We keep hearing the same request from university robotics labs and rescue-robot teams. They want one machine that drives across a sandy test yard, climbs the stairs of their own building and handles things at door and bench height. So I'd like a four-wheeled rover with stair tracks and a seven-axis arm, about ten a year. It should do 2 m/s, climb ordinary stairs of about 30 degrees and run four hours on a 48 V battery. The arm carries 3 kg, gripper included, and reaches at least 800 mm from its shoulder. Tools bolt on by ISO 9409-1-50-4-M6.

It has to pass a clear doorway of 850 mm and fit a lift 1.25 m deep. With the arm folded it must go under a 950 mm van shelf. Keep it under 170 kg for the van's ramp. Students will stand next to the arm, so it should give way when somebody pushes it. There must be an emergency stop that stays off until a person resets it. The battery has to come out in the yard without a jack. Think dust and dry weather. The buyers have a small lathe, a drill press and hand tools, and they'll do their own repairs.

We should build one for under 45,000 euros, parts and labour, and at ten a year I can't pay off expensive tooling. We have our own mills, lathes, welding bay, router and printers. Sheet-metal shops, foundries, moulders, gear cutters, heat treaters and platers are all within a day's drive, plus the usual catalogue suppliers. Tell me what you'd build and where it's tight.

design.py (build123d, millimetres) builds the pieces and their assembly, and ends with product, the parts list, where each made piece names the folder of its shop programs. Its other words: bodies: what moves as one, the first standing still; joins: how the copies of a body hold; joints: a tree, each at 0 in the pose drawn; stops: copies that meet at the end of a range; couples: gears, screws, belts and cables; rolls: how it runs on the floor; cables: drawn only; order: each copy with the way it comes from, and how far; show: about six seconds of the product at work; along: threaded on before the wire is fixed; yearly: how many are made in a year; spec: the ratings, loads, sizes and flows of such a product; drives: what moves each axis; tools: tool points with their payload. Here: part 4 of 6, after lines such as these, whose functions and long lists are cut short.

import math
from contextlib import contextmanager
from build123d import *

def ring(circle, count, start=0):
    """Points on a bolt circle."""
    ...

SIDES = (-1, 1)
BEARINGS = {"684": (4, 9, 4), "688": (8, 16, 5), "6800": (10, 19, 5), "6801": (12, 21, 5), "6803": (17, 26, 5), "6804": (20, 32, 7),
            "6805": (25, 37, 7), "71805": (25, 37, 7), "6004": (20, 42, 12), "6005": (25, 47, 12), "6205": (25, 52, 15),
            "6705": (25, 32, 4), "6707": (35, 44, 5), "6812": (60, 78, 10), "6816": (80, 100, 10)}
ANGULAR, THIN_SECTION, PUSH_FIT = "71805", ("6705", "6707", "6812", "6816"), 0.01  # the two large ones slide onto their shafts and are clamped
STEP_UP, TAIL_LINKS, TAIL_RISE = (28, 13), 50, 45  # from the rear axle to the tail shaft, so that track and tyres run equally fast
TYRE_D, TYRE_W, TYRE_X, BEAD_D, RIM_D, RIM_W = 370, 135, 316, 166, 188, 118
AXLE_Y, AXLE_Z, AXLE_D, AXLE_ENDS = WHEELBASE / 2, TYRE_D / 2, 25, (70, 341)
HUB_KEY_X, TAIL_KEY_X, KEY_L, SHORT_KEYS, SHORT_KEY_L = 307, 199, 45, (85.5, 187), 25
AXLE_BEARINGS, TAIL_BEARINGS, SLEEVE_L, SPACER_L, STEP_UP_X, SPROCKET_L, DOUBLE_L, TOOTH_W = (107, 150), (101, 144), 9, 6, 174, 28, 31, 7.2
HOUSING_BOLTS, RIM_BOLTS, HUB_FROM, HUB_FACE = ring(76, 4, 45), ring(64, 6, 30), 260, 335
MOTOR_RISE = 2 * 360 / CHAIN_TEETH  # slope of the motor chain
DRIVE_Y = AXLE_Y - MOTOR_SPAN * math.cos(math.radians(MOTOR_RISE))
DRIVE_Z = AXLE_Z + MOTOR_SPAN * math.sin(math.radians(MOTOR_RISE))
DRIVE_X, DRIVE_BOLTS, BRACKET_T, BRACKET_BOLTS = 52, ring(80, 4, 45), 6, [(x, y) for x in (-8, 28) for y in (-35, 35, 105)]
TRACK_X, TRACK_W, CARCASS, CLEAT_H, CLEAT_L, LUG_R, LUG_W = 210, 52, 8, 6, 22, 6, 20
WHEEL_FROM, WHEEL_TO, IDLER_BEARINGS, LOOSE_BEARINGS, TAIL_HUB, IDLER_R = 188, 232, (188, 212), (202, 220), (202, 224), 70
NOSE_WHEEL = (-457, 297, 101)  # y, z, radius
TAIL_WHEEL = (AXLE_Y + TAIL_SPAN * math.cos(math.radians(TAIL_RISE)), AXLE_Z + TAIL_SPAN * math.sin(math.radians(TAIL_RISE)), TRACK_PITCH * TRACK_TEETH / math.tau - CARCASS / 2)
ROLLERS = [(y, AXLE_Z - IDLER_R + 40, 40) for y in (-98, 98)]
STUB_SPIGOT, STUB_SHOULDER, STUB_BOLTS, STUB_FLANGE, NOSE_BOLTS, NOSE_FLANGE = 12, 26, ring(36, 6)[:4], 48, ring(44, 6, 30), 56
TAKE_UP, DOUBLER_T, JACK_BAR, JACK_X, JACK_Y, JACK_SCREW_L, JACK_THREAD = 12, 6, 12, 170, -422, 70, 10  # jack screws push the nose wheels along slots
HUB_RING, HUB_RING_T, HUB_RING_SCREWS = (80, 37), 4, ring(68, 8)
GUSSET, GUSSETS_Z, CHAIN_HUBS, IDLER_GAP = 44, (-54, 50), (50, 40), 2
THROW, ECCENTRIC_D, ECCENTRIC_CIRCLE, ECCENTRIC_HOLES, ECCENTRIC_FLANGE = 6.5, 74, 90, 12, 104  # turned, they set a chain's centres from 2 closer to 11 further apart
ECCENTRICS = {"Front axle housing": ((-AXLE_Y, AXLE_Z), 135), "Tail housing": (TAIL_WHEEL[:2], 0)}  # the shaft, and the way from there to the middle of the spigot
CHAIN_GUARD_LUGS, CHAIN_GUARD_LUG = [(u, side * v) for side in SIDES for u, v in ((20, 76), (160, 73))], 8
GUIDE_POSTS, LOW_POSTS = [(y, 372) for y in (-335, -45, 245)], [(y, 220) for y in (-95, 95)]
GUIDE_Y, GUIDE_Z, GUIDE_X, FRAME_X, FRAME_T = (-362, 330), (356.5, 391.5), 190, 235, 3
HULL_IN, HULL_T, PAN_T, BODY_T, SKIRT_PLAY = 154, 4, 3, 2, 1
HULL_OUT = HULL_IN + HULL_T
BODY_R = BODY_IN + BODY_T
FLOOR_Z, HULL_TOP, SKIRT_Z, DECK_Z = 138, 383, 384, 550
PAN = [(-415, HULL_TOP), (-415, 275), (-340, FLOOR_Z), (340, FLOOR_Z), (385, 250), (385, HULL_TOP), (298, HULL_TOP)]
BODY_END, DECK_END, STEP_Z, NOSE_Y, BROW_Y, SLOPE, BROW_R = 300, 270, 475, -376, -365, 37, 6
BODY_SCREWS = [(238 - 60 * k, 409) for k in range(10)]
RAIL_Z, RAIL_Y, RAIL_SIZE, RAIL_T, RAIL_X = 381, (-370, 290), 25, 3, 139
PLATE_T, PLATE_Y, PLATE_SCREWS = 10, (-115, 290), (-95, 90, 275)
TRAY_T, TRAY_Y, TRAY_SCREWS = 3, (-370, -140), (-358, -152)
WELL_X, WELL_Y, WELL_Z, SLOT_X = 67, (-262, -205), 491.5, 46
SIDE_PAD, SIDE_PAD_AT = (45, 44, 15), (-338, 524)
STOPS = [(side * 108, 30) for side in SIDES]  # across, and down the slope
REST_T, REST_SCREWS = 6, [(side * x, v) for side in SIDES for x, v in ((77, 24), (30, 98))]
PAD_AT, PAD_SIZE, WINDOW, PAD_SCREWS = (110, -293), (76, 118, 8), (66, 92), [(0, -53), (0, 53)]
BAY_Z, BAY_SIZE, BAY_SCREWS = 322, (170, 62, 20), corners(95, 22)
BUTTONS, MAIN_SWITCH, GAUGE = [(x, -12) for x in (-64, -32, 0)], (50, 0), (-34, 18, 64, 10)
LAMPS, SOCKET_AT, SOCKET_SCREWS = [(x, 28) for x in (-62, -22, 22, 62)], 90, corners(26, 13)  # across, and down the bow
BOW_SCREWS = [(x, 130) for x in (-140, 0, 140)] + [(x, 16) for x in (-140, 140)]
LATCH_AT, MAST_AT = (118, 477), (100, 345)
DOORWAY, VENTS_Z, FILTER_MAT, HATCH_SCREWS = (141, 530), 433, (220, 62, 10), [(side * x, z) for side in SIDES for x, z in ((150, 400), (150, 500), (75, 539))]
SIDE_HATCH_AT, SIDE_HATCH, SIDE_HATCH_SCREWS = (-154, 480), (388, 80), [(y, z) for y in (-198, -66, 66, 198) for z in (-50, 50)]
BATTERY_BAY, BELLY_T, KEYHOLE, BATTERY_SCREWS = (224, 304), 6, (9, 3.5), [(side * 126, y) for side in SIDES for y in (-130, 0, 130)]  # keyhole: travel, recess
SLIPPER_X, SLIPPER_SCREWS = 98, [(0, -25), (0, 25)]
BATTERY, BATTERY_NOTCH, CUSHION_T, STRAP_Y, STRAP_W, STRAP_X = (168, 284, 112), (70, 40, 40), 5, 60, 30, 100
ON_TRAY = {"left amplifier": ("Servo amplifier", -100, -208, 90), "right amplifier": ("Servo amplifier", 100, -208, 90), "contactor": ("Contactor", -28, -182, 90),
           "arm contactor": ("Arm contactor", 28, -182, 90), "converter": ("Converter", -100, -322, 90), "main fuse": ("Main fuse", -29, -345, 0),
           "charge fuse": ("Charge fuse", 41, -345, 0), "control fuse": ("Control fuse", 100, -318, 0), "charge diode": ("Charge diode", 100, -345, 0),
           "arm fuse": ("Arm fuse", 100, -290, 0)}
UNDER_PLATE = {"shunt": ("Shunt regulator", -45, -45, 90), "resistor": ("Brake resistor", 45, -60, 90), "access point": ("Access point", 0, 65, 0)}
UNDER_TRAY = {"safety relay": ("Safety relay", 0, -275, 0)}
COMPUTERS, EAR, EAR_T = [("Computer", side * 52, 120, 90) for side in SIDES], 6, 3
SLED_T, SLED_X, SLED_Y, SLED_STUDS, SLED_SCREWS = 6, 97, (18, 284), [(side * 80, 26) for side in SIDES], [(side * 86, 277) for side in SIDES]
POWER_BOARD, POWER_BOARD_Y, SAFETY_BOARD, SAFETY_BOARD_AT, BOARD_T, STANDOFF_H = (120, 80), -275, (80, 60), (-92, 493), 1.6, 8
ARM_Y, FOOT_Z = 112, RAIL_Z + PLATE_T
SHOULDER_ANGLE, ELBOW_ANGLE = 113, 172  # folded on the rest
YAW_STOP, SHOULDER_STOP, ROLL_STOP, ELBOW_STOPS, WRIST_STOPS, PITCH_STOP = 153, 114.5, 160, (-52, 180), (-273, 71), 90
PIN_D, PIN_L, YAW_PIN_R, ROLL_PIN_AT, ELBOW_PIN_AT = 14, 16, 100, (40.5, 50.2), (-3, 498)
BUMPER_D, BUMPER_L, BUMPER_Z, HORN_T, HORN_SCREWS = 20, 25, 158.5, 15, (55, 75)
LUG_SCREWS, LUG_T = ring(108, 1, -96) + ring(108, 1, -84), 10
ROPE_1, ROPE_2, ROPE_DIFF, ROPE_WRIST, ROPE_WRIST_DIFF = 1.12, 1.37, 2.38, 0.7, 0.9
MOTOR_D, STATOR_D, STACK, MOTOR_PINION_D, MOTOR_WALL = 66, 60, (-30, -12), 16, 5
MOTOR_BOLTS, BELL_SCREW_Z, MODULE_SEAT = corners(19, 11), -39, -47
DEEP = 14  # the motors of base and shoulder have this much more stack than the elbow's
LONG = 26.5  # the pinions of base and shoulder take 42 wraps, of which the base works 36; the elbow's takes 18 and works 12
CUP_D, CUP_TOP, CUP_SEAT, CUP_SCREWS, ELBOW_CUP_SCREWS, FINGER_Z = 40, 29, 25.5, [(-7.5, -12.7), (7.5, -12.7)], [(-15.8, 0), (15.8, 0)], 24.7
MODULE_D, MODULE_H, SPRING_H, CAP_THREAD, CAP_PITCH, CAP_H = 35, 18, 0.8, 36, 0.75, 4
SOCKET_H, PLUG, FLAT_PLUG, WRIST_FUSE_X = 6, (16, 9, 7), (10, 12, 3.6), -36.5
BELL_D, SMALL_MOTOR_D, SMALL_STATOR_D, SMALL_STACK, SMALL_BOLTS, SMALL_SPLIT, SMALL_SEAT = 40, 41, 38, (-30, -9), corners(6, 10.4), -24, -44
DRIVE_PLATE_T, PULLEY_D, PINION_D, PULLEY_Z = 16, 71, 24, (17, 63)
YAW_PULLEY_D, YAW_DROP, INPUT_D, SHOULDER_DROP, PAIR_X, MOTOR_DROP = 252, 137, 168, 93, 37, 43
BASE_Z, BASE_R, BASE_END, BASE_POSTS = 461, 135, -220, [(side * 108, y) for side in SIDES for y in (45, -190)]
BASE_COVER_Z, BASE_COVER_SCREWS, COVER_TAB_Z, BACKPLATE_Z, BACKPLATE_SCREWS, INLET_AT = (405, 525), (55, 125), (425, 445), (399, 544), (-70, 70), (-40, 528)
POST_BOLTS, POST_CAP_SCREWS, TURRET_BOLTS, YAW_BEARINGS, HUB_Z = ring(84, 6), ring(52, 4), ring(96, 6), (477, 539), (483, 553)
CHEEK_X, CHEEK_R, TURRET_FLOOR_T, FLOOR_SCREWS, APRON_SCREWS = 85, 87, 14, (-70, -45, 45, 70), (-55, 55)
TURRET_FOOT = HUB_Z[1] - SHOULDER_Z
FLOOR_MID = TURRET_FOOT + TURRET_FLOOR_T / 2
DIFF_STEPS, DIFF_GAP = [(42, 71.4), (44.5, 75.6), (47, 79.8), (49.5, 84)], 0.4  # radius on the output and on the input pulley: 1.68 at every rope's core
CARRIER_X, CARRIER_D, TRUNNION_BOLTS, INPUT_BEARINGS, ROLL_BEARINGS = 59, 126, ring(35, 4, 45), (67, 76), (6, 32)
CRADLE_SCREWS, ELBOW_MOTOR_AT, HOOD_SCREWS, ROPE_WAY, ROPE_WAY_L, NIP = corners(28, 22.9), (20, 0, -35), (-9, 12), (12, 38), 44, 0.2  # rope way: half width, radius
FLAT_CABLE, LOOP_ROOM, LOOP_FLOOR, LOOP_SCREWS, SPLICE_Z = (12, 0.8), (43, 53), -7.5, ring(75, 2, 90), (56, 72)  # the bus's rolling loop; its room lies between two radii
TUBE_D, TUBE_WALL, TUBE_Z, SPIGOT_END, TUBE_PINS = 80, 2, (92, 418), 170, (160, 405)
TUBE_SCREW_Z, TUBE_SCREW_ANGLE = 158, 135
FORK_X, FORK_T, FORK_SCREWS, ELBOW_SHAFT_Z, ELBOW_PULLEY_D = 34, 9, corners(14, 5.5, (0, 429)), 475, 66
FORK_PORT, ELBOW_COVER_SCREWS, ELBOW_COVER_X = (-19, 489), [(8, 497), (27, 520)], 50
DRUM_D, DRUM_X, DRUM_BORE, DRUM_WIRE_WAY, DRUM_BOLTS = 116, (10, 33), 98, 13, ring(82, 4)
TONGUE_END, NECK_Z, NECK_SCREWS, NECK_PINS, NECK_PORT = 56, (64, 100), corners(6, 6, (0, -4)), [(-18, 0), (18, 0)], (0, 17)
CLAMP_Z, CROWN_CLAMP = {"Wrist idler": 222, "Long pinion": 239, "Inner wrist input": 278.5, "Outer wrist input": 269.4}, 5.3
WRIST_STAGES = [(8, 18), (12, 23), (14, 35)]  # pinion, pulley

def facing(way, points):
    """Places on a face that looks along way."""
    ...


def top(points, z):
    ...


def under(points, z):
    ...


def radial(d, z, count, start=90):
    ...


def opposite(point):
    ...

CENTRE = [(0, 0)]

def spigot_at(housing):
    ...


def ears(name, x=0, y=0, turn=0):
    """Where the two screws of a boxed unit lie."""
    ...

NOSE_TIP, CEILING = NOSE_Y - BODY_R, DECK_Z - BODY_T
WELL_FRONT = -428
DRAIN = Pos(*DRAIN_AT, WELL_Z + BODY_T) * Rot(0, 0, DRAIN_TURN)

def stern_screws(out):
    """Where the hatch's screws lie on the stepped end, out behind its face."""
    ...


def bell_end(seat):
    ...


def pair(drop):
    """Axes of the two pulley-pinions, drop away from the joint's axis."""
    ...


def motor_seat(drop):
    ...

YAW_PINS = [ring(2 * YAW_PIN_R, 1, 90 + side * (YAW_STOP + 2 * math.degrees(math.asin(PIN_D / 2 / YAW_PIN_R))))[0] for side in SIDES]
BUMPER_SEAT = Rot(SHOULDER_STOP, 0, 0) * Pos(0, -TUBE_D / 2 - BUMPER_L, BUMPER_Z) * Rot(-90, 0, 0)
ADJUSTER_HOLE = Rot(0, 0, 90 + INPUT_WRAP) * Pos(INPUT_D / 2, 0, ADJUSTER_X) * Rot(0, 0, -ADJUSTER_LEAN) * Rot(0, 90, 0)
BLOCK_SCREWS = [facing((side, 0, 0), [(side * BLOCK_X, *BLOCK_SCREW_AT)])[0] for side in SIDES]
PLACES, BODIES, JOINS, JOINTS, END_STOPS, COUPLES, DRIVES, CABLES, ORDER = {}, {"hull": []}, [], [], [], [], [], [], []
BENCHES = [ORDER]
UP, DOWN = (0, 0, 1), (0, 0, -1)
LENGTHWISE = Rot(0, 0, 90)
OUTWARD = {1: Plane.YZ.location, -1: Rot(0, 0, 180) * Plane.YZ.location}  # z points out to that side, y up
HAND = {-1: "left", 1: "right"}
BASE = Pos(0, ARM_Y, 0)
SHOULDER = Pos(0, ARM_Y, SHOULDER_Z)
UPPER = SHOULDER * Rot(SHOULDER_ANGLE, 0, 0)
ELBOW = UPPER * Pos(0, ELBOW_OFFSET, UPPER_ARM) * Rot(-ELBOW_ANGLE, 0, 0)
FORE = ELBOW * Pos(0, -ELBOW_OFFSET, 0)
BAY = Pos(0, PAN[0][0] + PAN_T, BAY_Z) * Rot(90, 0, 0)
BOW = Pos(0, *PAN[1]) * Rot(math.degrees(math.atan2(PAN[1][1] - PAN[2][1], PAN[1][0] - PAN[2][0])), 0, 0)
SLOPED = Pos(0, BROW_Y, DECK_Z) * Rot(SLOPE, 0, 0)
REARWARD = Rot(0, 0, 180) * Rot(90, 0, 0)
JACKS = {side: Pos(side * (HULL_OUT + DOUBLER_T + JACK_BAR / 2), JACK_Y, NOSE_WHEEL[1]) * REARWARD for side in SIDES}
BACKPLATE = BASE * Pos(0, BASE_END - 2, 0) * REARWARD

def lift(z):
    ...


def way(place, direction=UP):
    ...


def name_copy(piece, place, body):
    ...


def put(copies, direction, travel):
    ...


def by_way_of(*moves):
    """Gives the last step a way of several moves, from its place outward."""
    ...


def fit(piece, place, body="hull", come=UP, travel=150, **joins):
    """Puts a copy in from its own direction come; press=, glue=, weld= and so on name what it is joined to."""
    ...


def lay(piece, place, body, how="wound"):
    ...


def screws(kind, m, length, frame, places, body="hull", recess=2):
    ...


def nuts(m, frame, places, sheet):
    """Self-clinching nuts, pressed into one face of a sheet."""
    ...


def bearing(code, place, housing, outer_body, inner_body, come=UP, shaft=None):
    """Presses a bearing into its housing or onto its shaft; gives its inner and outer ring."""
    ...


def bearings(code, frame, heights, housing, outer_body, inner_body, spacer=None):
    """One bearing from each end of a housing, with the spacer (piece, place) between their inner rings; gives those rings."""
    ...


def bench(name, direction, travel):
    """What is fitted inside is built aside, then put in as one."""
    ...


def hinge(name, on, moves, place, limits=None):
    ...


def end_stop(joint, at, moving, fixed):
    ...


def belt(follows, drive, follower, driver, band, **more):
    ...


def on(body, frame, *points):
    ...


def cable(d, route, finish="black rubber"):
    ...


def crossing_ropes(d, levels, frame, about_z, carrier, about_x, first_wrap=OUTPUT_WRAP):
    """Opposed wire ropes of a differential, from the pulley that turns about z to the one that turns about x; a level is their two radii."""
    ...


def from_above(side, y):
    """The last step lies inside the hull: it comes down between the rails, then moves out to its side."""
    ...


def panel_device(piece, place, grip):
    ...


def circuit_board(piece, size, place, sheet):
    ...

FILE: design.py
def build_hull():
    pan = fit("Hull pan", LENGTHWISE)
    nuts(6, Location(), top(BATTERY_SCREWS, FLOOR_Z + PAN_T), pan)
    for side in SIDES:  # MIG fillet welds
        plate = fit("Hull side", OUTWARD[1] * lift(min(side * HULL_IN, side * HULL_OUT)), come=(0, 0, side), weld=pan)
        with bench(f"{HAND[side]} rail", UP, 150):
            angle = fit(f"{HAND[side].title()} rail", Plane((side * HULL_IN, 0, RAIL_Z - RAIL_T), (-side, 0, 0), (0, side, 0)).location, weld=plate)
            for m, rows in ((6, PLATE_SCREWS), (4, TRAY_SCREWS)):
                nuts(m, Location(), under([(side * RAIL_X, y) for y in rows], RAIL_Z - RAIL_T), angle)
        doubler = fit("Nose doubler", OUTWARD[1] * lift(min(side * HULL_OUT, side * (HULL_OUT + DOUBLER_T))), come=(0, 0, side), weld=plate)
        fit("Jack block", JACKS[side], come=(-side, 0, 0), weld=doubler)
        for z in GUSSETS_Z:
            fit("Tail gusset", Pos(side * HULL_IN, PAN[4][0], TAIL_WHEEL[1] + z) * Rot(0, 0, 45 + 45 * side), come=(0.6, 0.8, 0), travel=80, weld=[plate, pan])
    fit("Antenna socket", Pos(*MAST_AT, HULL_TOP), come=DOWN)
    by_way_of([0, 0, -15], [0, -80, 0], [0, 0, 100])  # in under the pan's ledge
    fit("Antenna nut", Pos(*MAST_AT, HULL_TOP), travel=12)
    screws("Button", 4, 6, BOW, top([(x, -v) for x, v in BOW_SCREWS], 0))
    for x, v in LAMPS:
        panel_device("Lamp", BOW * Pos(x, -v), PAN_T)
    fit("Charge socket", BOW * Pos(0, -SOCKET_AT))
    screws("Button", 3, 6, BOW * Pos(0, -SOCKET_AT), top(SOCKET_SCREWS, 3))
    with bench("control bay", way(BAY, DOWN), 60):
        bay, back = fit("Control bay", BAY), BAY * lift(-BAY_SIZE[2])
        for piece, at in zip(("Push button", "Arm switch", "Push button"), BUTTONS):  # computer, arm, restart
            panel_device(piece, back * Pos(at), 3)
        panel_device("Main switch", back * Pos(MAIN_SWITCH), 3)
        fit("Battery gauge", back * Pos(GAUGE[:2]), glue=bay)
    screws("Button", 3, 8, BAY, under(BAY_SCREWS, -4))


def end_screw(frame, z, outward, body):
    fit("Axle washer", frame * lift(min(z, z + 4 * outward)), body, (0, 0, outward), 20)
    screws("Button", 10, 25, frame, (top if outward > 0 else under)(CENTRE, z + 4 * outward), body)


def build_housing(piece, side, frame, heights, body):
    """A flanged housing with its bearings and seal, screwed to the hull's side; gives the inner rings."""
    width, flange, bolts = BEARINGS["6205"][2], frame, HOUSING_BOLTS
    if piece in ECCENTRICS:
        frame = Pos(frame.position) * OUTWARD[side] * Rot(0, 0, 90 - side * (90 - ECCENTRICS[piece][1]))
        flange, bolts = Pos(0, *spigot_at(piece)) * OUTWARD[side], ring(ECCENTRIC_CIRCLE, 4, 45)
    hinge(body, "hull", body, Pos((frame * lift(HULL_IN)).position) * OUTWARD[1])
    with bench(body + " bearings", way(frame), 60):
        housing = fit(piece, frame)
        rings = bearings("6205", frame, heights, housing, "hull", body, ("Bearing spacer", frame * lift(heights[0] + width)))
        fit("Shaft seal", frame * lift(heights[1] + width + 1), press=housing)
    screws("Cap", 6, 14, flange, under(bolts, HULL_IN))
    return rings


def build_axle(side, body, frame):
    """Gives its sprocket inside the hull."""
    y = frame.position.Y
    rings = build_housing("Axle housing" if y > 0 else "Front axle housing", side, frame, AXLE_BEARINGS, body)
    from_above(side, y)
    fit("Axle", frame, body, travel=200, press=rings)
    fit("Seal sleeve", frame * lift(STEP_UP_X - SLEEVE_L), body, travel=180)
    for piece, z, come, travel in (("Sprocket spacer", AXLE_ENDS[0] + DOUBLE_L, DOWN, 42), ("Short key", SHORT_KEYS[0], (1, 0, 0), 10), ("Double sprocket", AXLE_ENDS[0], DOWN, 36)):
        sprocket = fit(piece, frame * lift(z), body, come, travel)
        from_above(side, y)
    with bench(body + " end screw", way(frame, DOWN), 27):
        end_screw(frame, AXLE_ENDS[0], -1, body)
    from_above(side, y)
    return sprocket


def build_tail(side, axle, axle_frame):
    """The tail shaft and its chain from the rear axle; gives its joint and the track's sprocket."""
    body, seat = f"{HAND[side]} tail shaft", Pos(0, *TAIL_WHEEL[:2]) * OUTWARD[side]
    rise = Rot(0, 0, 90 - side * (90 - TAIL_RISE))
    frame = seat * rise * Rot(0, 0, 180)
    rings = build_housing("Tail housing", side, seat, TAIL_BEARINGS, body)
    by_way_of([-side * 70, 0, 0], [0, 150, 0])  # from behind, between the ears
    fit("Tail shaft", frame, body, press=rings)
    fit("Sprocket spacer", frame * lift(TAIL_BEARINGS[0] - SPACER_L), body, DOWN, 20)
    end_screw(frame, TAIL_BEARINGS[0] - SPACER_L, -1, body)
    fit("Seal sleeve", frame * lift(STEP_UP_X - SPACER_L - SLEEVE_L), body)
    fit("Sprocket spacer", frame * lift(STEP_UP_X - SPACER_L), body)
    fit("Parallel key", frame * lift(TAIL_KEY_X), body, (1, 0, 0), 10)
    fit("Short key", axle_frame * lift(SHORT_KEYS[1]), axle, (1, 0, 0), 10)
    small, large = fit("Small chain wheel", frame * lift(STEP_UP_X), body), fit("Large chain wheel", axle_frame * lift(STEP_UP_X), axle, travel=180)
    run = Pos(axle_frame.position) * OUTWARD[side] * rise
    belt(body, axle, small, large, lay("Tail chain", run * lift(STEP_UP_X + TOOTH_W / 2), "hull", "opened"))
    fit("Chain guard", run, travel=190)
    screws("Button", 5, 12, run, top(CHAIN_GUARD_LUGS, HULL_OUT + CHAIN_GUARD_LUG))
    fit("Idler spacer", axle_frame * lift(LOOSE_BEARINGS[0] - IDLER_GAP), axle)
    sprocket = fit("Track sprocket", frame, body)
    end_screw(frame, TAIL_HUB[1], 1, body)
    return body, sprocket


def build_idler(body, frame, piece, shaft, bolts, length):
    """A track wheel on its stub."""
    hinge(body, "hull", body, Pos((frame * lift(TRACK_X)).position) * OUTWARD[1])
    with bench(body, way(frame), 100):
        wheel = fit(piece, frame, body)
        rings = bearings("6004", frame, IDLER_BEARINGS, wheel, body, "hull", ("Stub spacer", frame * lift(IDLER_BEARINGS[0] + BEARINGS["6004"][2])))
        if piece == "Nose wheel":
            fit("Hub ring", frame * lift(WHEEL_FROM - HUB_RING_T), body, DOWN)
            screws("Button", 4, 12, frame, under(HUB_RING_SCREWS, WHEEL_FROM - HUB_RING_T), body)
        fit(shaft, frame, come=DOWN, press=rings)
        fit("Stub washer", frame * lift(IDLER_BEARINGS[1] + 12))
        screws("Button", 8, 16, frame, top(CENTRE, IDLER_BEARINGS[1] + 15))
    screws("Button", 5, length, frame, under(bolts, HULL_IN))
    return wheel


def build_side(side):
    """Axles, track and track frame of one side."""
    out, hand = OUTWARD[side], HAND[side]
    at = lambda y, z: Pos(0, y, z) * out
    axles = {f"{hand} drive": at(side * AXLE_Y, AXLE_Z) * Rot(0, 0, 90), f"{hand} trailing wheel": at(-side * AXLE_Y, AXLE_Z) * Rot(0, 0, -90)}
    chain_wheels, idlers = {}, {}
    for body, frame in axles.items():
        chain_wheels[body], rear = build_axle(side, body, frame), frame.position.Y > 0
        if rear:
            tail, sprocket = build_tail(side, body, frame)
        else:
            fit("Axle spacer", frame * lift(STEP_UP_X), body, travel=180)
        loose = f"{hand} {'rear' if rear else 'front'} idler"
        hinge(loose, body, loose, Pos(side * TRACK_X, frame.position.Y, AXLE_Z) * OUTWARD[1])
        with bench(loose, way(frame), 170):
            idlers[loose] = fit("Axle idler", frame, loose)
            bearings("6005", frame, LOOSE_BEARINGS, idlers[loose], loose, body, ("Sprocket spacer", frame * lift(LOOSE_BEARINGS[1] - SPACER_L)))
        fit("Axle spacer", frame * lift(WHEEL_TO), body)
    for k, (y, z, _) in enumerate(ROLLERS):
        body = f"{hand} track roller {k + 1}"
        idlers[body] = build_idler(body, at(y, z), "Track roller", "Stub shaft", STUB_BOLTS, 12)
        from_above(side, y)
    idlers[f"{hand} nose wheel"] = build_idler(f"{hand} nose wheel", at(*NOSE_WHEEL[:2]) * Rot(0, 0, 90 - 90 * side), "Nose wheel", "Nose stub", NOSE_BOLTS, 20)
    track = lay("Track", OUTWARD[1] * lift(side * TRACK_X), "hull")  # endless: it is laid on while the nose wheel is unbolted
    screws("Cap", 6, JACK_SCREW_L, Location(), facing((0, -1, 0), [(side * JACK_X, JACK_Y - JACK_SCREW_L, NOSE_WHEEL[1])]))  # once the track is taut, the stub's six screws clamp it
    for body, wheel in idlers.items():
        belt(body, tail, wheel, sprocket, track)
    posts = [at(y, z) for y, z in GUIDE_POSTS + LOW_POSTS]
    for frame in posts:
        fit("Frame post", frame)
        screws("Button", 6, 16, frame, under(CENTRE, HULL_IN))
        from_above(side, frame.position.Y)
    fit("Track guide", OUTWARD[1] * lift(min(side * GUIDE_X, side * FRAME_X)), come=(0, 0, side))
    fit("Track frame", OUTWARD[1] * lift(min(side * FRAME_X, side * (FRAME_X + FRAME_T))), come=(0, 0, side))
    screws("Button", 6, 16, Location(), [frame * lift(FRAME_X + FRAME_T) for frame in posts])
    return axles, chain_wheels


def build_drive(side, axles, chain_wheels):
    """Gear motor and chains of one side; the two motors lie at opposite ends of the hull."""
    (driven, trailing), motor = axles, f"{HAND[side]} gear motor"
    frame = Pos(0, side * DRIVE_Y, DRIVE_Z) * OUTWARD[side] * lift(DRIVE_X)
    shaft, foot = frame * Rot(0, 0, -90), Rot(0, 0, 90 - 90 * side) * Pos(0, DRIVE_Y)
    hinge(motor, "hull", motor, Pos(frame.position) * OUTWARD[1])
    with bench(motor, UP, 320):
        fit("Motor bracket", foot)
        unit = [name_copy("Gear motor", frame, "hull"), name_copy("Gear motor shaft", shaft, motor)]
        put(unit, way(frame, DOWN), 80)
        screws("Cap", 6, 16, frame, top(DRIVE_BOLTS, BRACKET_T))
        pinion = fit("Chain sprocket", shaft * lift(AXLE_ENDS[0] - DRIVE_X), motor)
        end_screw(shaft, AXLE_ENDS[0] - DRIVE_X + SPROCKET_L, 1, motor)
    by_way_of([0, 0, 3], [0, -side * 115, 0], [side * 18, 0, 0], [0, 0, 300])  # down between the rails, then along the floor
    screws("Button", 6, 10, foot, under(BRACKET_BOLTS, FLOOR_Z))
    short = lay("Motor chain", axles[driven] * Rot(0, 0, 90 - MOTOR_RISE) * lift(AXLE_ENDS[0] + TOOTH_W / 2), "hull", "opened")
    long = lay("Axle chain", axles[driven] * Rot(0, 0, 90) * lift(AXLE_ENDS[0] + DOUBLE_L - TOOTH_W / 2), "hull", "opened")
    belt(motor, driven, pinion, chain_wheels[driven], short)
    belt(trailing, driven, chain_wheels[trailing], chain_wheels[driven], long)
    DRIVES.append({"joint": driven, "by": unit, "rated": 80, "peak": 125, "speed": 620, "brake": True})  # 3.2 N m x 28 x 0.9; 2 m/s; at the peak the tyres slip


def build_road_wheels(axles):
    for body, frame in axles.items():
        fit("Parallel key", frame * lift(HUB_KEY_X), body, (1, 0, 0), 10)
        fit("Wheel hub", frame, body)
        end_screw(frame, AXLE_ENDS[1], 1, body)
        put([name_copy(piece, frame * lift(TYRE_X), body) for piece in ("Rim", "Tyre")], way(frame), 150)
        screws("Cap", 6, 20, frame, top(RIM_BOLTS, HUB_FACE + 8), body)


def build_battery():
    """Pack and tray are lower than the belly stands, and slide out between the tracks."""
    floor = lift(FLOOR_Z)
    with bench("battery", DOWN, 130):
        tray = fit("Battery tray", floor * lift(-BELLY_T))
        for side in SIDES:
            fit("Battery cushion", floor * Pos(side * (BATTERY[0] / 2 - 13), 0), glue=tray)
        fit("Battery", floor * lift(CUSHION_T))
        for side in SIDES:
            with bench(f"battery strap {side + 2}", UP, 180):
                frame = floor * Pos(0, side * STRAP_Y)
                nuts(4, frame, top(opposite((STRAP_X, 0)), BODY_T), fit("Battery strap", frame))
            screws("Countersunk", 4, 12, frame, under(opposite((STRAP_X, 0)), -BELLY_T))
            fit("Chain slipper", floor * Pos(side * SLIPPER_X, 0))
            screws("Countersunk", 4, 14, floor * Pos(side * SLIPPER_X, 0), under(SLIPPER_SCREWS, -BELLY_T))
    screws("Button", 6, 10, floor, under(BATTERY_SCREWS, KEYHOLE[1] - BELLY_T))


def hang(piece, x, y, turn):
    """A boxed unit under the tray or the arm's plate."""
    fit(piece, Pos(x, y, RAIL_Z) * Rot(0, 0, turn) * Rot(180, 0, 0))
    screws("Button", 4, 10, Location(), under(ears(piece, x, y, turn), RAIL_Z - EAR_T))


def build_tray():
    with bench("electronics", UP, 150):
        tray = fit("Electronics tray", lift(RAIL_Z))
        nuts(4, Location(), under([p for unit in ON_TRAY.values() for p in ears(*unit)], RAIL_Z), tray)
        nuts(4, Location(), top([p for unit in UNDER_TRAY.values() for p in ears(*unit)], RAIL_Z + TRAY_T), tray)
        for y, turn in zip(TRAY_Y, (180, 0)):
            fit("Edge trim", Pos(0, y, RAIL_Z) * Rot(0, 0, turn), come=(0, 1, 0), travel=20, glue=tray)
        circuit_board("Power board", POWER_BOARD, Pos(0, POWER_BOARD_Y, RAIL_Z), tray)
        for unit in UNDER_TRAY.values():
            hang(*unit)
        for piece, x, y, turn in ON_TRAY.values():
            fit(piece, Pos(x, y, RAIL_Z + TRAY_T) * Rot(0, 0, turn))
            screws("Button", 4, 8, Location(), top(ears(piece, x, y, turn), RAIL_Z + TRAY_T + EAR_T))
    screws("Button", 4, 8, Location(), top([(side * RAIL_X, y) for side in SIDES for y in TRAY_SCREWS], RAIL_Z + TRAY_T))


def build_module(frame, body, rotor_body, shaft, plug):
    fit("Encoder scale", frame, rotor_body, DOWN, glue=shaft)
    module = fit("Drive module", frame, body, DOWN)
    fit("Disc spring", frame * lift(-MODULE_H), body, DOWN)
    fit("Module cap", frame * lift(-MODULE_H - SPRING_H), body, DOWN)
    fit(plug, frame * lift(-MODULE_H - SOCKET_H), body, DOWN, 8, press=module)


def build_motor(name, frame, body, pieces=("Motor housing", "Motor stator", "Motor shaft", "Motor rotor"), deeper=DEEP, longer=LONG, come=DOWN):
    """One of the four main motors, screwed to its wall; gives its shaft, and its stator and rotor."""
    tail = frame * lift(-deeper)
    hinge(name, body, name, frame)
    with bench(name, way(frame, come), 70):
        housing = fit(pieces[0], frame, body)
        front, _ = bearing("6803", frame * lift(-7), housing, body, name, DOWN)
        coils = fit(pieces[1], frame, body, DOWN, glue=housing)
        with bench(name + " rotor", way(frame, DOWN), 115):
            shaft = fit(pieces[2], frame, name, press=front)
            magnets = fit(pieces[3], frame, name, DOWN, glue=shaft)
            _, rear = bearing("688", tail * lift(-40.5), None, body, name, DOWN, shaft)
        build_outer_pinion(name, frame * lift(longer), shaft)  # while an anvil still reaches the shaft's tail
        fit("Motor bell", tail, body, DOWN, press=rear)
        screws("Button", 3, 8, tail, radial(MOTOR_D, BELL_SCREW_Z, 3), body)
        build_module(tail * lift(MODULE_SEAT), body, name, shaft, "Module plug")
    screws("Countersunk", 4, 12, frame, top(MOTOR_BOLTS, MOTOR_WALL), body)
    cable(1.5, on(body, tail, (0, -21, -33), (0, -15, -33.2), (0, -11.8, -37), (0, -11.8, MODULE_SEAT)), "red rubber")  # the three phases
    return shaft, [coils, magnets]


def build_outer_pinion(name, frame, shaft, piece="Pinion sleeve", clutch="Roller clutch"):
    with bench(name + " outer pinion", way(frame), 30):
        half = fit(piece, frame, name)
        fit(clutch, frame, name, DOWN, press=[half, shaft])  # on the shaft its rollers grip one way and roll the other


def build_tensioner(name, frame, body, piece="Tensioner cup", longer=LONG, deeper=DEEP, bolts=CUP_SCREWS, port=(52, -16)):
    """Its finger holds the sleeve while the motor winds the ropes to 150 N."""
    finger, plug = FINGER_Z + longer, bell_end(MODULE_SEAT) - deeper - 2
    with bench(name + " tensioner", way(frame), 30 + longer):
        cup = fit(piece, frame, body)
        fit("Tensioner solenoid", frame * radial(CUP_D, finger, 1, -90)[0], body, glue=cup)
    screws("Cap", 3, 25, frame, top(bolts, CUP_SEAT), body, 7 + longer)
    cable(1.5, on(body, frame, (0, 0.4 - CUP_D / 2, finger), (2, -23, finger - 3), (16, -22, 14), (*port, 8), (*port, -16), (34, -12, plug + 23), (20, -11, plug + 1), (7, -9, plug), (4, -PLUG[1] / 2, plug)))


def build_first_stage(name, frame, drop, plate, body):
    """Motor, pair of pulley-pinions, first ropes and tensioner on a drive plate; gives the pulley-pinions and the motor."""
    motor, seat = name + " motor", frame * motor_seat(drop)
    shaft, unit = build_motor(motor, seat, body)
    pulleys = {}
    for letter, at in zip("AB", pair(drop)):
        joint, axis = f"{name} pinion {letter}", frame * Pos(at)
        hinge(joint, body, joint, axis)
        rings = bearings(ANGULAR, axis, (0, DRIVE_PLATE_T - 7), plate, body, joint, ("Spacer ring", axis * lift(7)))  # back to back
        pulleys[joint] = fit("Pulley pinion", axis, joint, press=rings)
        fit("Circlip 25", axis, joint, DOWN, 35, snap=pulleys[joint])
    belt(motor, joint, shaft, pulleys[joint], lay("First stage ropes", seat, body))
    build_tensioner(name, seat, body)
    return pulleys, unit


def rope_ratio(pulley, pinion, rope):
    return (pulley + rope) / (pinion + rope)


def drive(joint, unit, ratio, speed, motor=(1.6, 1.8), partner=None):
    """motor: rated N m, and the peak that its module allows. Two motors share a differential, so its ratio counts twice."""
    DRIVES.append({"joint": joint, "by": unit, "rated": round(motor[0] * ratio, 1), "peak": round(motor[1] * ratio, 1), "speed": speed, "brake": False, **({"with": partner} if partner else {})})


FIRST_RATIO = rope_ratio(PULLEY_D, MOTOR_PINION_D, ROPE_1)
YAW_RATIO = FIRST_RATIO * rope_ratio(YAW_PULLEY_D, PINION_D, ROPE_2)  # 42
SHOULDER_RATIO = FIRST_RATIO * rope_ratio(INPUT_D, PINION_D, ROPE_2)  # 28
DIFF_RATIO = rope_ratio(*DIFF_STEPS[-1][::-1], ROPE_DIFF)  # 1.68
ELBOW_RATIO = rope_ratio(ELBOW_PULLEY_D, MOTOR_PINION_D, ROPE_1) * rope_ratio(DRUM_D, PINION_D, ROPE_2)  # 18
WRIST_RATIO = math.prod(rope_ratio(pulley, pinion, ROPE_WRIST) for pinion, pulley in WRIST_STAGES)  # 9.7


def build_base():
    frame = BASE * lift(BASE_Z) * Rot(0, 180, 0)
    hinge("base yaw", "hull", "turret", BASE * lift(YAW_BEARINGS[1]), (-YAW_STOP, YAW_STOP))
    with bench("arm base", UP, 100):
        plate = fit("Base plate", frame)
        pulleys, unit = build_first_stage("yaw", frame, YAW_DROP, plate, "hull")
        fit("King post", BASE)
        screws("Cap", 6, 20, BASE, top(POST_BOLTS, BASE_Z + 8))
        pins = [fit("Stop pin", BASE * Pos(*at, BASE_Z), travel=10) for at in YAW_PINS]
        with bench("turret hub", UP, 130):
            bearings("6812", BASE, YAW_BEARINGS, fit("Turret hub", BASE, "turret"), "turret", "hull", ("Yaw spacer", BASE))
            pulley = fit("Yaw pulley", BASE, "turret", DOWN)
            screws("Countersunk", 4, 12, BASE, under(TURRET_BOLTS, HUB_Z[0] - 5), "turret")
            lug = fit("Stop pin", BASE * under([(0, YAW_PIN_R)], HUB_Z[0] - 5)[0], "turret", travel=10)
        fit("King post cap", BASE * lift(YAW_BEARINGS[1] + 10))
        screws("Countersunk", 4, 12, BASE, top(POST_CAP_SCREWS, YAW_BEARINGS[1] + 14))
        rope = lay("Yaw ropes", frame, "hull")
        with bench("backplate", (0, -1, 0), 60):
            sheet = fit("Backplate", BACKPLATE)
            panel_device("Arm socket", BACKPLATE * Pos(INLET_AT) * Rot(0, 180, 0), 2)
            circuit_board("Safety board", SAFETY_BOARD, BACKPLATE * Pos(SAFETY_BOARD_AT), sheet)
        middle = BASE_Z - DRIVE_PLATE_T / 2
        screws("Button", 4, 10, BACKPLATE, under([(x, middle) for x in BACKPLATE_SCREWS], 0))
        for at in BASE_POSTS:
            fit("Base post", BASE * Pos(*at, FOOT_Z), come=DOWN)
        with bench("arm plate", DOWN, 150):
            fit("Arm plate", lift(RAIL_Z))
            for at in SLED_STUDS:
                fit("Shoulder screw", Pos(*at, FOOT_Z), travel=10)
        screws("Cap", 8, 80, BASE, under(BASE_POSTS, RAIL_Z))
        for boxed_unit in UNDER_PLATE.values():
            hang(*boxed_unit)
    screws("Cap", 6, 20, Location(), top([(side * RAIL_X, y) for side in SIDES for y in PLATE_SCREWS], FOOT_Z))
    for joint, pinion in pulleys.items():
        belt(joint, "base yaw", pinion, pulley, rope)
    for side, pin in zip(SIDES, pins):
        end_stop("base yaw", side * YAW_STOP, lug, pin)
    drive("base yaw", unit, YAW_RATIO, 180)


def build_body():
    with bench("upper body", UP, 220):
        wall = fit("Body wall", Location())  # TIG corner welds, ground flush
        end = fit("Body end", LENGTHWISE, come=(1, 0, 0), weld=wall)
        flank = Pos(BODY_R, *SIDE_HATCH_AT) * OUTWARD[1]
        nuts(4, flank, under(SIDE_HATCH_SCREWS, -BODY_T), wall)
        nuts(4, Location(), facing((0, -1, 0), stern_screws(-BODY_T)), end)
        chin = fit("Chin plate", lift(SKIRT_Z), come=DOWN, weld=wall)
        with bench("deck", UP, 100):
            deck = fit("Deck", LENGTHWISE, weld=[wall, end])
            nuts(4, SLOPED, under([(x, -v) for x, v in REST_SCREWS], -BODY_T), deck)
            nuts(3, Location(), under([(side * PAD_AT[0], PAD_AT[1] + y) for side in SIDES for _, y in PAD_SCREWS], CEILING), deck)
            well = fit("Elbow well", Location(), come=DOWN, weld=deck)
            fit("Well end", Pos(0, WELL_Y[1]) * REARWARD, come=(0, -1, 0), weld=well)
            fit("Well lip", Pos(0, WELL_FRONT - BODY_T) * REARWARD, come=(0, -1, 0), weld=[well, deck])
            fit("Drain tube", DRAIN, come=DOWN, weld=[well, chin])
        fit("Nose trim", Pos(0, NOSE_Y, SKIRT_Z) * Rot(0, 0, 180), come=(0, 1, 0), travel=180, glue=wall)
        fit("Rest pad", Pos(0, WELL_FRONT + 23, WELL_Z + BODY_T), come=(0, 0.6, 0.8), glue=well)
        for side in SIDES:
            fit("Side pad", Pos(side * WELL_X, *SIDE_PAD_AT) * OUTWARD[-side], glue=well)
            by_way_of([-side * 20, 0, 0], [0, 0, 80])
        fit("Turret seal", BASE * lift(DECK_Z), glue=deck)
        fit("Elbow rest", SLOPED)
        screws("Countersunk", 4, 10, SLOPED, top([(x, -v) for x, v in REST_SCREWS], REST_T))
        for x, v in STOPS:
            fit("Stop collar", SLOPED * Pos(x, -v))
            panel_device("Stop button", SLOPED * Pos(x, -v, 2), 2 + BODY_T)
        for side in SIDES:
            place = Pos(side * PAD_AT[0], PAD_AT[1], DECK_Z)
            fit("Display bezel", place)
            screws("Countersunk", 3, 12, place, top(PAD_SCREWS, PAD_SIZE[2]))
            fit("Status display", place, glue=deck)
        panel_device("Service socket", Pos(-BODY_R, *LATCH_AT) * OUTWARD[-1], BODY_T)
    screws("Button", 4, 8, Location(), [p for s in SIDES for p in facing((s, 0, 0), [(s * BODY_R, y, z) for y, z in BODY_SCREWS])])
    with bench("computers", (0, 1, 0), 380):  # these and the base's cover pass through the doorway, with the body on
        fit("Computer sled", lift(FOOT_Z))
        for piece, x, y, turn in COMPUTERS:
            fit(piece, Pos(x, y, FOOT_Z + SLED_T) * Rot(0, 0, turn))
            screws("Button", 4, 8, Location(), top(ears(piece, x, y, turn), FOOT_Z + SLED_T + EAR_T))
    screws("Button", 4, 12, Location(), top(SLED_SCREWS, FOOT_Z + SLED_T))
    fit("Base cover", BASE, come=(0, 1, 0), travel=520)
    screws("Button", 4, 10, BASE, [radial(2 * BASE_R + 4, BASE_Z - DRIVE_PLATE_T / 2, 1, angle)[0] for angle in BASE_COVER_SCREWS])
    with bench("service hatch", UP, 180):
        hatch = fit("Service hatch", LENGTHWISE)
        fit("Filter mat", Pos(0, BODY_END, VENTS_Z) * REARWARD, come=DOWN, travel=40, glue=hatch)
    by_way_of([0, 20, 0], [0, 0, 180])
    screws("Button", 4, 8, Location(), facing((0, 1, 0), stern_screws(BODY_T)))
    fit("Mast antenna", Pos(*MAST_AT, HULL_TOP + 2), travel=10)
    fit("Side hatch", flank)
    screws("Button", 4, 6, flank, top(SIDE_HATCH_SCREWS, BODY_T))

def build_differential():
    """The differential with the elbow's motor in its tail; gives the output pulley, the input pulleys and that motor."""
    hinge("shoulder pitch", "turret", "differential", SHOULDER * OUTWARD[1], [side * SHOULDER_STOP - SHOULDER_ANGLE for side in SIDES])
    hinge("arm roll", "differential", "upper arm", UPPER * lift(ROLL_BEARINGS[1]), (-ROLL_STOP, ROLL_STOP))
    carrier = fit("Differential body", UPPER, "differential")
    bearings("6816", UPPER, ROLL_BEARINGS, carrier, "differential", "upper arm", ("Roll spacer", UPPER))
    front = UPPER * lift(ROLL_BEARINGS[1] + BEARINGS["6816"][2])
    lug = fit("Roll lug", front, "differential")
    screws("Cap", 3, 16, front, top(LUG_SCREWS, LUG_T), "differential")
    output = fit("Output pulley", UPPER, "upper arm")
    pin = fit("Stop pin", UPPER * radial(2 * ROLL_PIN_AT[0], ROLL_PIN_AT[1], 1)[0], "upper arm", travel=10)
    for side in SIDES:
        end_stop("arm roll", side * ROLL_STOP, pin, lug)
    seat = UPPER * Pos(ELBOW_MOTOR_AT) * OUTWARD[1]
    with bench("elbow drive", way(UPPER, DOWN), 60):
        cradle = fit("Motor cradle", UPPER, "upper arm")
        fit("Wrist fuse", UPPER * Pos(WRIST_FUSE_X, 0), "upper arm", (-1, 0, 0), 30, glue=cradle)
        fit("Cable drum", UPPER, "upper arm", DOWN, 70)
        screws("Button", 3, 8, UPPER, under(LOOP_SCREWS, -3), "upper arm")
        motor = build_motor("elbow motor", seat, "upper arm", ("Elbow motor housing", "Elbow stator", "Elbow motor shaft", "Elbow rotor"), 0, 0, (0, -1, 0))
        # The long ropes are hooked in before the cup goes on, and threaded up the tube later
        build_tensioner("elbow", seat, "upper arm", "Elbow tensioner cup", 0, 0, ELBOW_CUP_SCREWS, (37, -12))
    screws("Cap", 3, 12, UPPER, under(CRADLE_SCREWS, 0), "upper arm")
    inputs = {}
    for piece, come, z in (("Tail hood", DOWN, HOOD_SCREWS[0]), ("Shoulder hood", UP, HOOD_SCREWS[1])):
        cover = fit(piece, UPPER, "differential", come)
        screws("Button", 3, 8, UPPER, radial(CARRIER_D + 5, z, 2), "differential")
    fit("Collar ring", UPPER, "differential", glue=cover)
    for side, levels in zip(SIDES, (DIFF_STEPS[1:3], DIFF_STEPS[::3])):
        frame, joint = UPPER * OUTWARD[side], f"{HAND[side]} input"
        hinge(joint, "differential", joint, frame * lift(INPUT_BEARINGS[1]))
        trunnion = fit("Trunnion", frame, "differential")
        screws("Cap", 3, 10, frame, top(TRUNNION_BOLTS, CARRIER_X + 4), "differential")
        if side < 0:
            fit("Splice cup", frame, "differential", travel=50, glue=trunnion)
        with bench(joint, way(frame), 80):
            pulley = fit("Input pulley", frame, joint)
            fit("Rope adjuster", frame * ADJUSTER_HOLE * lift(-24) * Rot(180, 0, 0), joint, travel=20)
            bearing(ANGULAR, frame * lift(INPUT_BEARINGS[0]), pulley, joint, "differential", DOWN, trunnion)  # back to back, they bear the ropes' tilt over 23 mm
            fit("Spacer ring", frame * lift(INPUT_BEARINGS[1] - 2), "differential")
            bearing(ANGULAR, frame * lift(INPUT_BEARINGS[1]), pulley, joint, "differential", UP, trunnion)
        fit("Spacer ring", frame * lift(CHEEK_X - 2), "differential")
        crossing_ropes(ROPE_DIFF, levels, UPPER * Rot(0, 0, 90 - 90 * side), "upper arm", "differential", joint)
        COUPLES.append({"follows": joint, "drive": "arm roll", "ratio": -1 / DIFF_RATIO, "cable": True})
        inputs[side] = pulley, trunnion
    return output, inputs, motor


def build_shoulder():
    floor = fit("Turret floor", BASE * lift(HUB_Z[1]), "turret")
    screws("Cap", 5, 20, BASE, top(TURRET_BOLTS, HUB_Z[1] + TURRET_FLOOR_T - 6), "turret")
    halves, units = {side: SHOULDER * Rot(0, 0, 90 - 90 * side) for side in SIDES}, []
    for half in halves.values():
        fit("Stop horn", half * OUTWARD[1] * lift(-HORN_T / 2), "turret", (0, 1, 0))
        screws("Cap", 6, 20, half, top([(0, -y) for y in HORN_SCREWS], TURRET_FOOT + TURRET_FLOOR_T + 10), "turret")
    bumpers = {1: fit("Bump stop", halves[1] * BUMPER_SEAT, "turret", travel=12)}
    with bench("shoulder", UP, 100):
        output, inputs, motor = build_differential()
        for side in SIDES:
            frame, name = SHOULDER * OUTWARD[side] * lift(CHEEK_X), f"{HAND[side]} shoulder"
            with bench(name, way(frame), 120):
                cheek = fit("Turret cheek", frame, "turret")
                bearing("6805", frame, cheek, "turret", "differential", DOWN, inputs[side][1])
                pulleys, unit = build_first_stage(name, frame, SHOULDER_DROP, cheek, "turret")
            rope = lay("Shoulder ropes", frame, "turret")
            for joint, pinion in pulleys.items():
                belt(joint, "shoulder pitch" if side < 0 else "right input", pinion, inputs[side][0], rope)
            units.append(unit)
        BENCHES[-1].append({"put": [name_copy("Turret cover", SHOULDER, "turret")], "path": [[0, -28, 0], way(UPPER, (0, 0, 200))]})
        tube = build_elbow(output, motor)
    for side in SIDES:
        fit("Dowel pin 6x24", SHOULDER * OUTWARD[side] * Pos(0, FLOOR_MID, CHEEK_X + DRIVE_PLATE_T - 20), "turret", travel=25, press=floor)  # stands proud, to be drawn
        screws("Cap", 6, 30, SHOULDER * OUTWARD[side], top([(y, FLOOR_MID) for y in FLOOR_SCREWS], CHEEK_X + DRIVE_PLATE_T), "turret")
    fit("Turret cover", halves[-1], "turret", (0, -1, 0), 200, snap="Turret cover-1")
    bumpers[-1] = fit("Bump stop", halves[-1] * BUMPER_SEAT, "turret", travel=25)
    screws("Cap", 4, 12, SHOULDER, [p for s in SIDES for p in facing((0, s, 0), [(x, s * (CHEEK_R + 4), FLOOR_MID) for x in APRON_SCREWS])], "turret", 50)
    for k, side in enumerate(SIDES):
        fit("Shoulder cover", SHOULDER * OUTWARD[side], "turret", snap=f"Turret cheek-{k + 1}")
        end_stop("shoulder pitch", side * SHOULDER_STOP - SHOULDER_ANGLE, tube, bumpers[side])
    drive("shoulder pitch", units[0], 2 * SHOULDER_RATIO, 180, partner="arm roll")
    drive("arm roll", units[1], 2 * SHOULDER_RATIO / DIFF_RATIO, 240, partner="shoulder pitch")
    return tube


def build_elbow(output, motor):
    arm, across = "upper arm", UPPER * OUTWARD[1]
    hinge("elbow", arm, "forearm", ELBOW * OUTWARD[-1], [angle - ELBOW_ANGLE for angle in ELBOW_STOPS])
    drums, pinions = {}, {}
    with bench("elbow", way(UPPER), 40):
        fit("Elbow hub", FORE * OUTWARD[1], "forearm")
        with bench("lined drum", way(ELBOW * OUTWARD[-1]), 40):
            drums[-1] = fit("Elbow drum", ELBOW * OUTWARD[-1], "forearm")
            fit("Cable bush", ELBOW * OUTWARD[-1], "forearm", DOWN, glue=drums[-1])
        drums[1] = fit("Elbow drum", ELBOW * OUTWARD[1], "forearm")
        for side in SIDES:
            screws("Countersunk", 4, 30, ELBOW * OUTWARD[side], top(DRUM_BOLTS, DRUM_X[1]), "forearm")
        block = fit("Elbow block", FORE, "forearm")
        screws("Button", 4, 6, FORE, BLOCK_SCREWS, "forearm")
        for at in NECK_PINS:
            fit("Dowel pin 3x8", FORE * Pos(*at, NECK_Z[0] - 4), "forearm", press=block)
        with bench("coupling", way(FORE), 50):
            neck = fit("Forearm neck", FORE, "forearm")
            fit("Coupling ring", FORE, "forearm", DOWN)
        screws("Cap", 4, 25, FORE, top(NECK_SCREWS, NECK_Z[0] + 5), "forearm")
        fit("Forearm contacts", FORE, "forearm", glue=neck)
        shaft_at = UPPER * lift(ELBOW_SHAFT_Z)
        for side in SIDES:
            frame = UPPER * OUTWARD[side] * lift(FORK_X)
            with bench(f"{HAND[side]} fork cheek", way(frame), 40):
                cheek = fit(f"{HAND[side].title()} fork cheek", frame, arm)
                bearing("6804", ELBOW * OUTWARD[side] * lift(FORK_X), cheek, arm, "forearm", DOWN, drums[side])
                pin = fit("Stop pin", frame * under([(side * ELBOW_PIN_AT[0], ELBOW_PIN_AT[1])], 0)[0], arm, travel=10)
            if side < 0:
                with bench("elbow pinions", way(UPPER, DOWN), 150):
                    shaft = fit("Elbow shaft", shaft_at * OUTWARD[1], arm)
                    fit("Shim", shaft_at * OUTWARD[1] * lift(-0.5), arm)
                    for end in SIDES:
                        axis, joint = shaft_at * OUTWARD[end], f"{HAND[end]} elbow pinion"
                        hinge(joint, arm, joint, axis * lift(DRUM_X[0]))
                        with bench(joint, way(axis), 60):
                            pinions[end] = fit("Elbow pinion", axis, joint)
                            for z, come in ((0.5, DOWN), (DRUM_X[1] - 5, UP)):
                                bearing("6800", axis * lift(z), pinions[end], joint, arm, come, shaft)
                        fit("Shim", axis * lift(DRUM_X[1]), arm)
                plug = fit("Elbow plug", UPPER, arm, DOWN)
            screws("Countersunk", 4, 16, frame, top(FORK_SCREWS + [(0, ELBOW_SHAFT_Z)], FORK_T), arm)
        tube = fit("Arm tube", UPPER, arm, DOWN, glue=[plug, output])
    for z in TUBE_PINS:
        fit("Dowel pin 3x8", UPPER * radial(TUBE_D - 16, z, 1, 0)[0], arm, travel=10, press=tube)
    screws("Button", 3, 6, UPPER, radial(TUBE_D, TUBE_SCREW_Z, 2, TUBE_SCREW_ANGLE), arm)
    end_stop("elbow", ELBOW_STOPS[0] - ELBOW_ANGLE, block, pin)
    for side in SIDES:
        belt(f"{HAND[side]} elbow pinion", "elbow", pinions[side], drums[side], lay("Elbow ropes", across * lift(side * (DRUM_X[1] - 5)), arm))
    belt("elbow motor", "right elbow pinion", motor[0], pinions[1], lay("Long elbow ropes", across, arm, "threaded"))
    for side in SIDES:
        frame = UPPER * OUTWARD[side] * lift(FORK_X)
        fit(f"{HAND[side].title()} elbow cover", frame, arm, travel=30)
        screws("Button", 3, 10, frame, top([(side * x, y) for x, y in ELBOW_COVER_SCREWS], FORK_T + 3), arm)
    drive("elbow", motor[1], ELBOW_RATIO, 240, (1.0, 1.8))
    return tube


def build_wrist_motor(name, frame, body, spindle, pinion):
    hinge(name, body, name, frame)
    with bench(name, way(frame, DOWN), 40):
        housing = fit("Wrist motor housing", frame, body)
        front, _ = bearing("684", frame * lift(-5), housing, body, name, DOWN)
        coils = fit("Wrist stator", frame, body, DOWN, glue=housing)
        with bench(name + " rotor", way(frame, DOWN), 60):
            shaft = fit(spindle, frame, name, press=front)
            magnets = fit("Wrist rotor", frame, name, DOWN, glue=shaft)
            _, rear = bearing("684", frame * lift(-38), None, body, name, DOWN, shaft)
        fit("Wrist motor bell", frame, body, DOWN, press=rear, glue=coils)
        build_module(frame * lift(SMALL_SEAT), body, name, shaft, "Wrist plug")
        wheel = fit(pinion, frame * Rot(0, 0, -90), name, glue=shaft)
    cable(1.5, on(body, frame, (0, -12, SMALL_STACK[0] - 3), (0, -12, SMALL_SEAT)), "red rubber")  # the three phases
    return wheel, [coils, magnets]


def rope_screw(piece, frame, body, r=0):
    """The ferrule that guards one rope, r off the axis or else across it, and its set screw."""
    fit("Rope ferrule", frame * Pos(0, r, CLAMP_Z[piece]) * Rot(0, 0 if r else 90, 0), body, travel=10)
    screws("Set", 3, 4, frame, radial(2 * (r + 1 + 4), CLAMP_Z[piece], 1), body, 8)
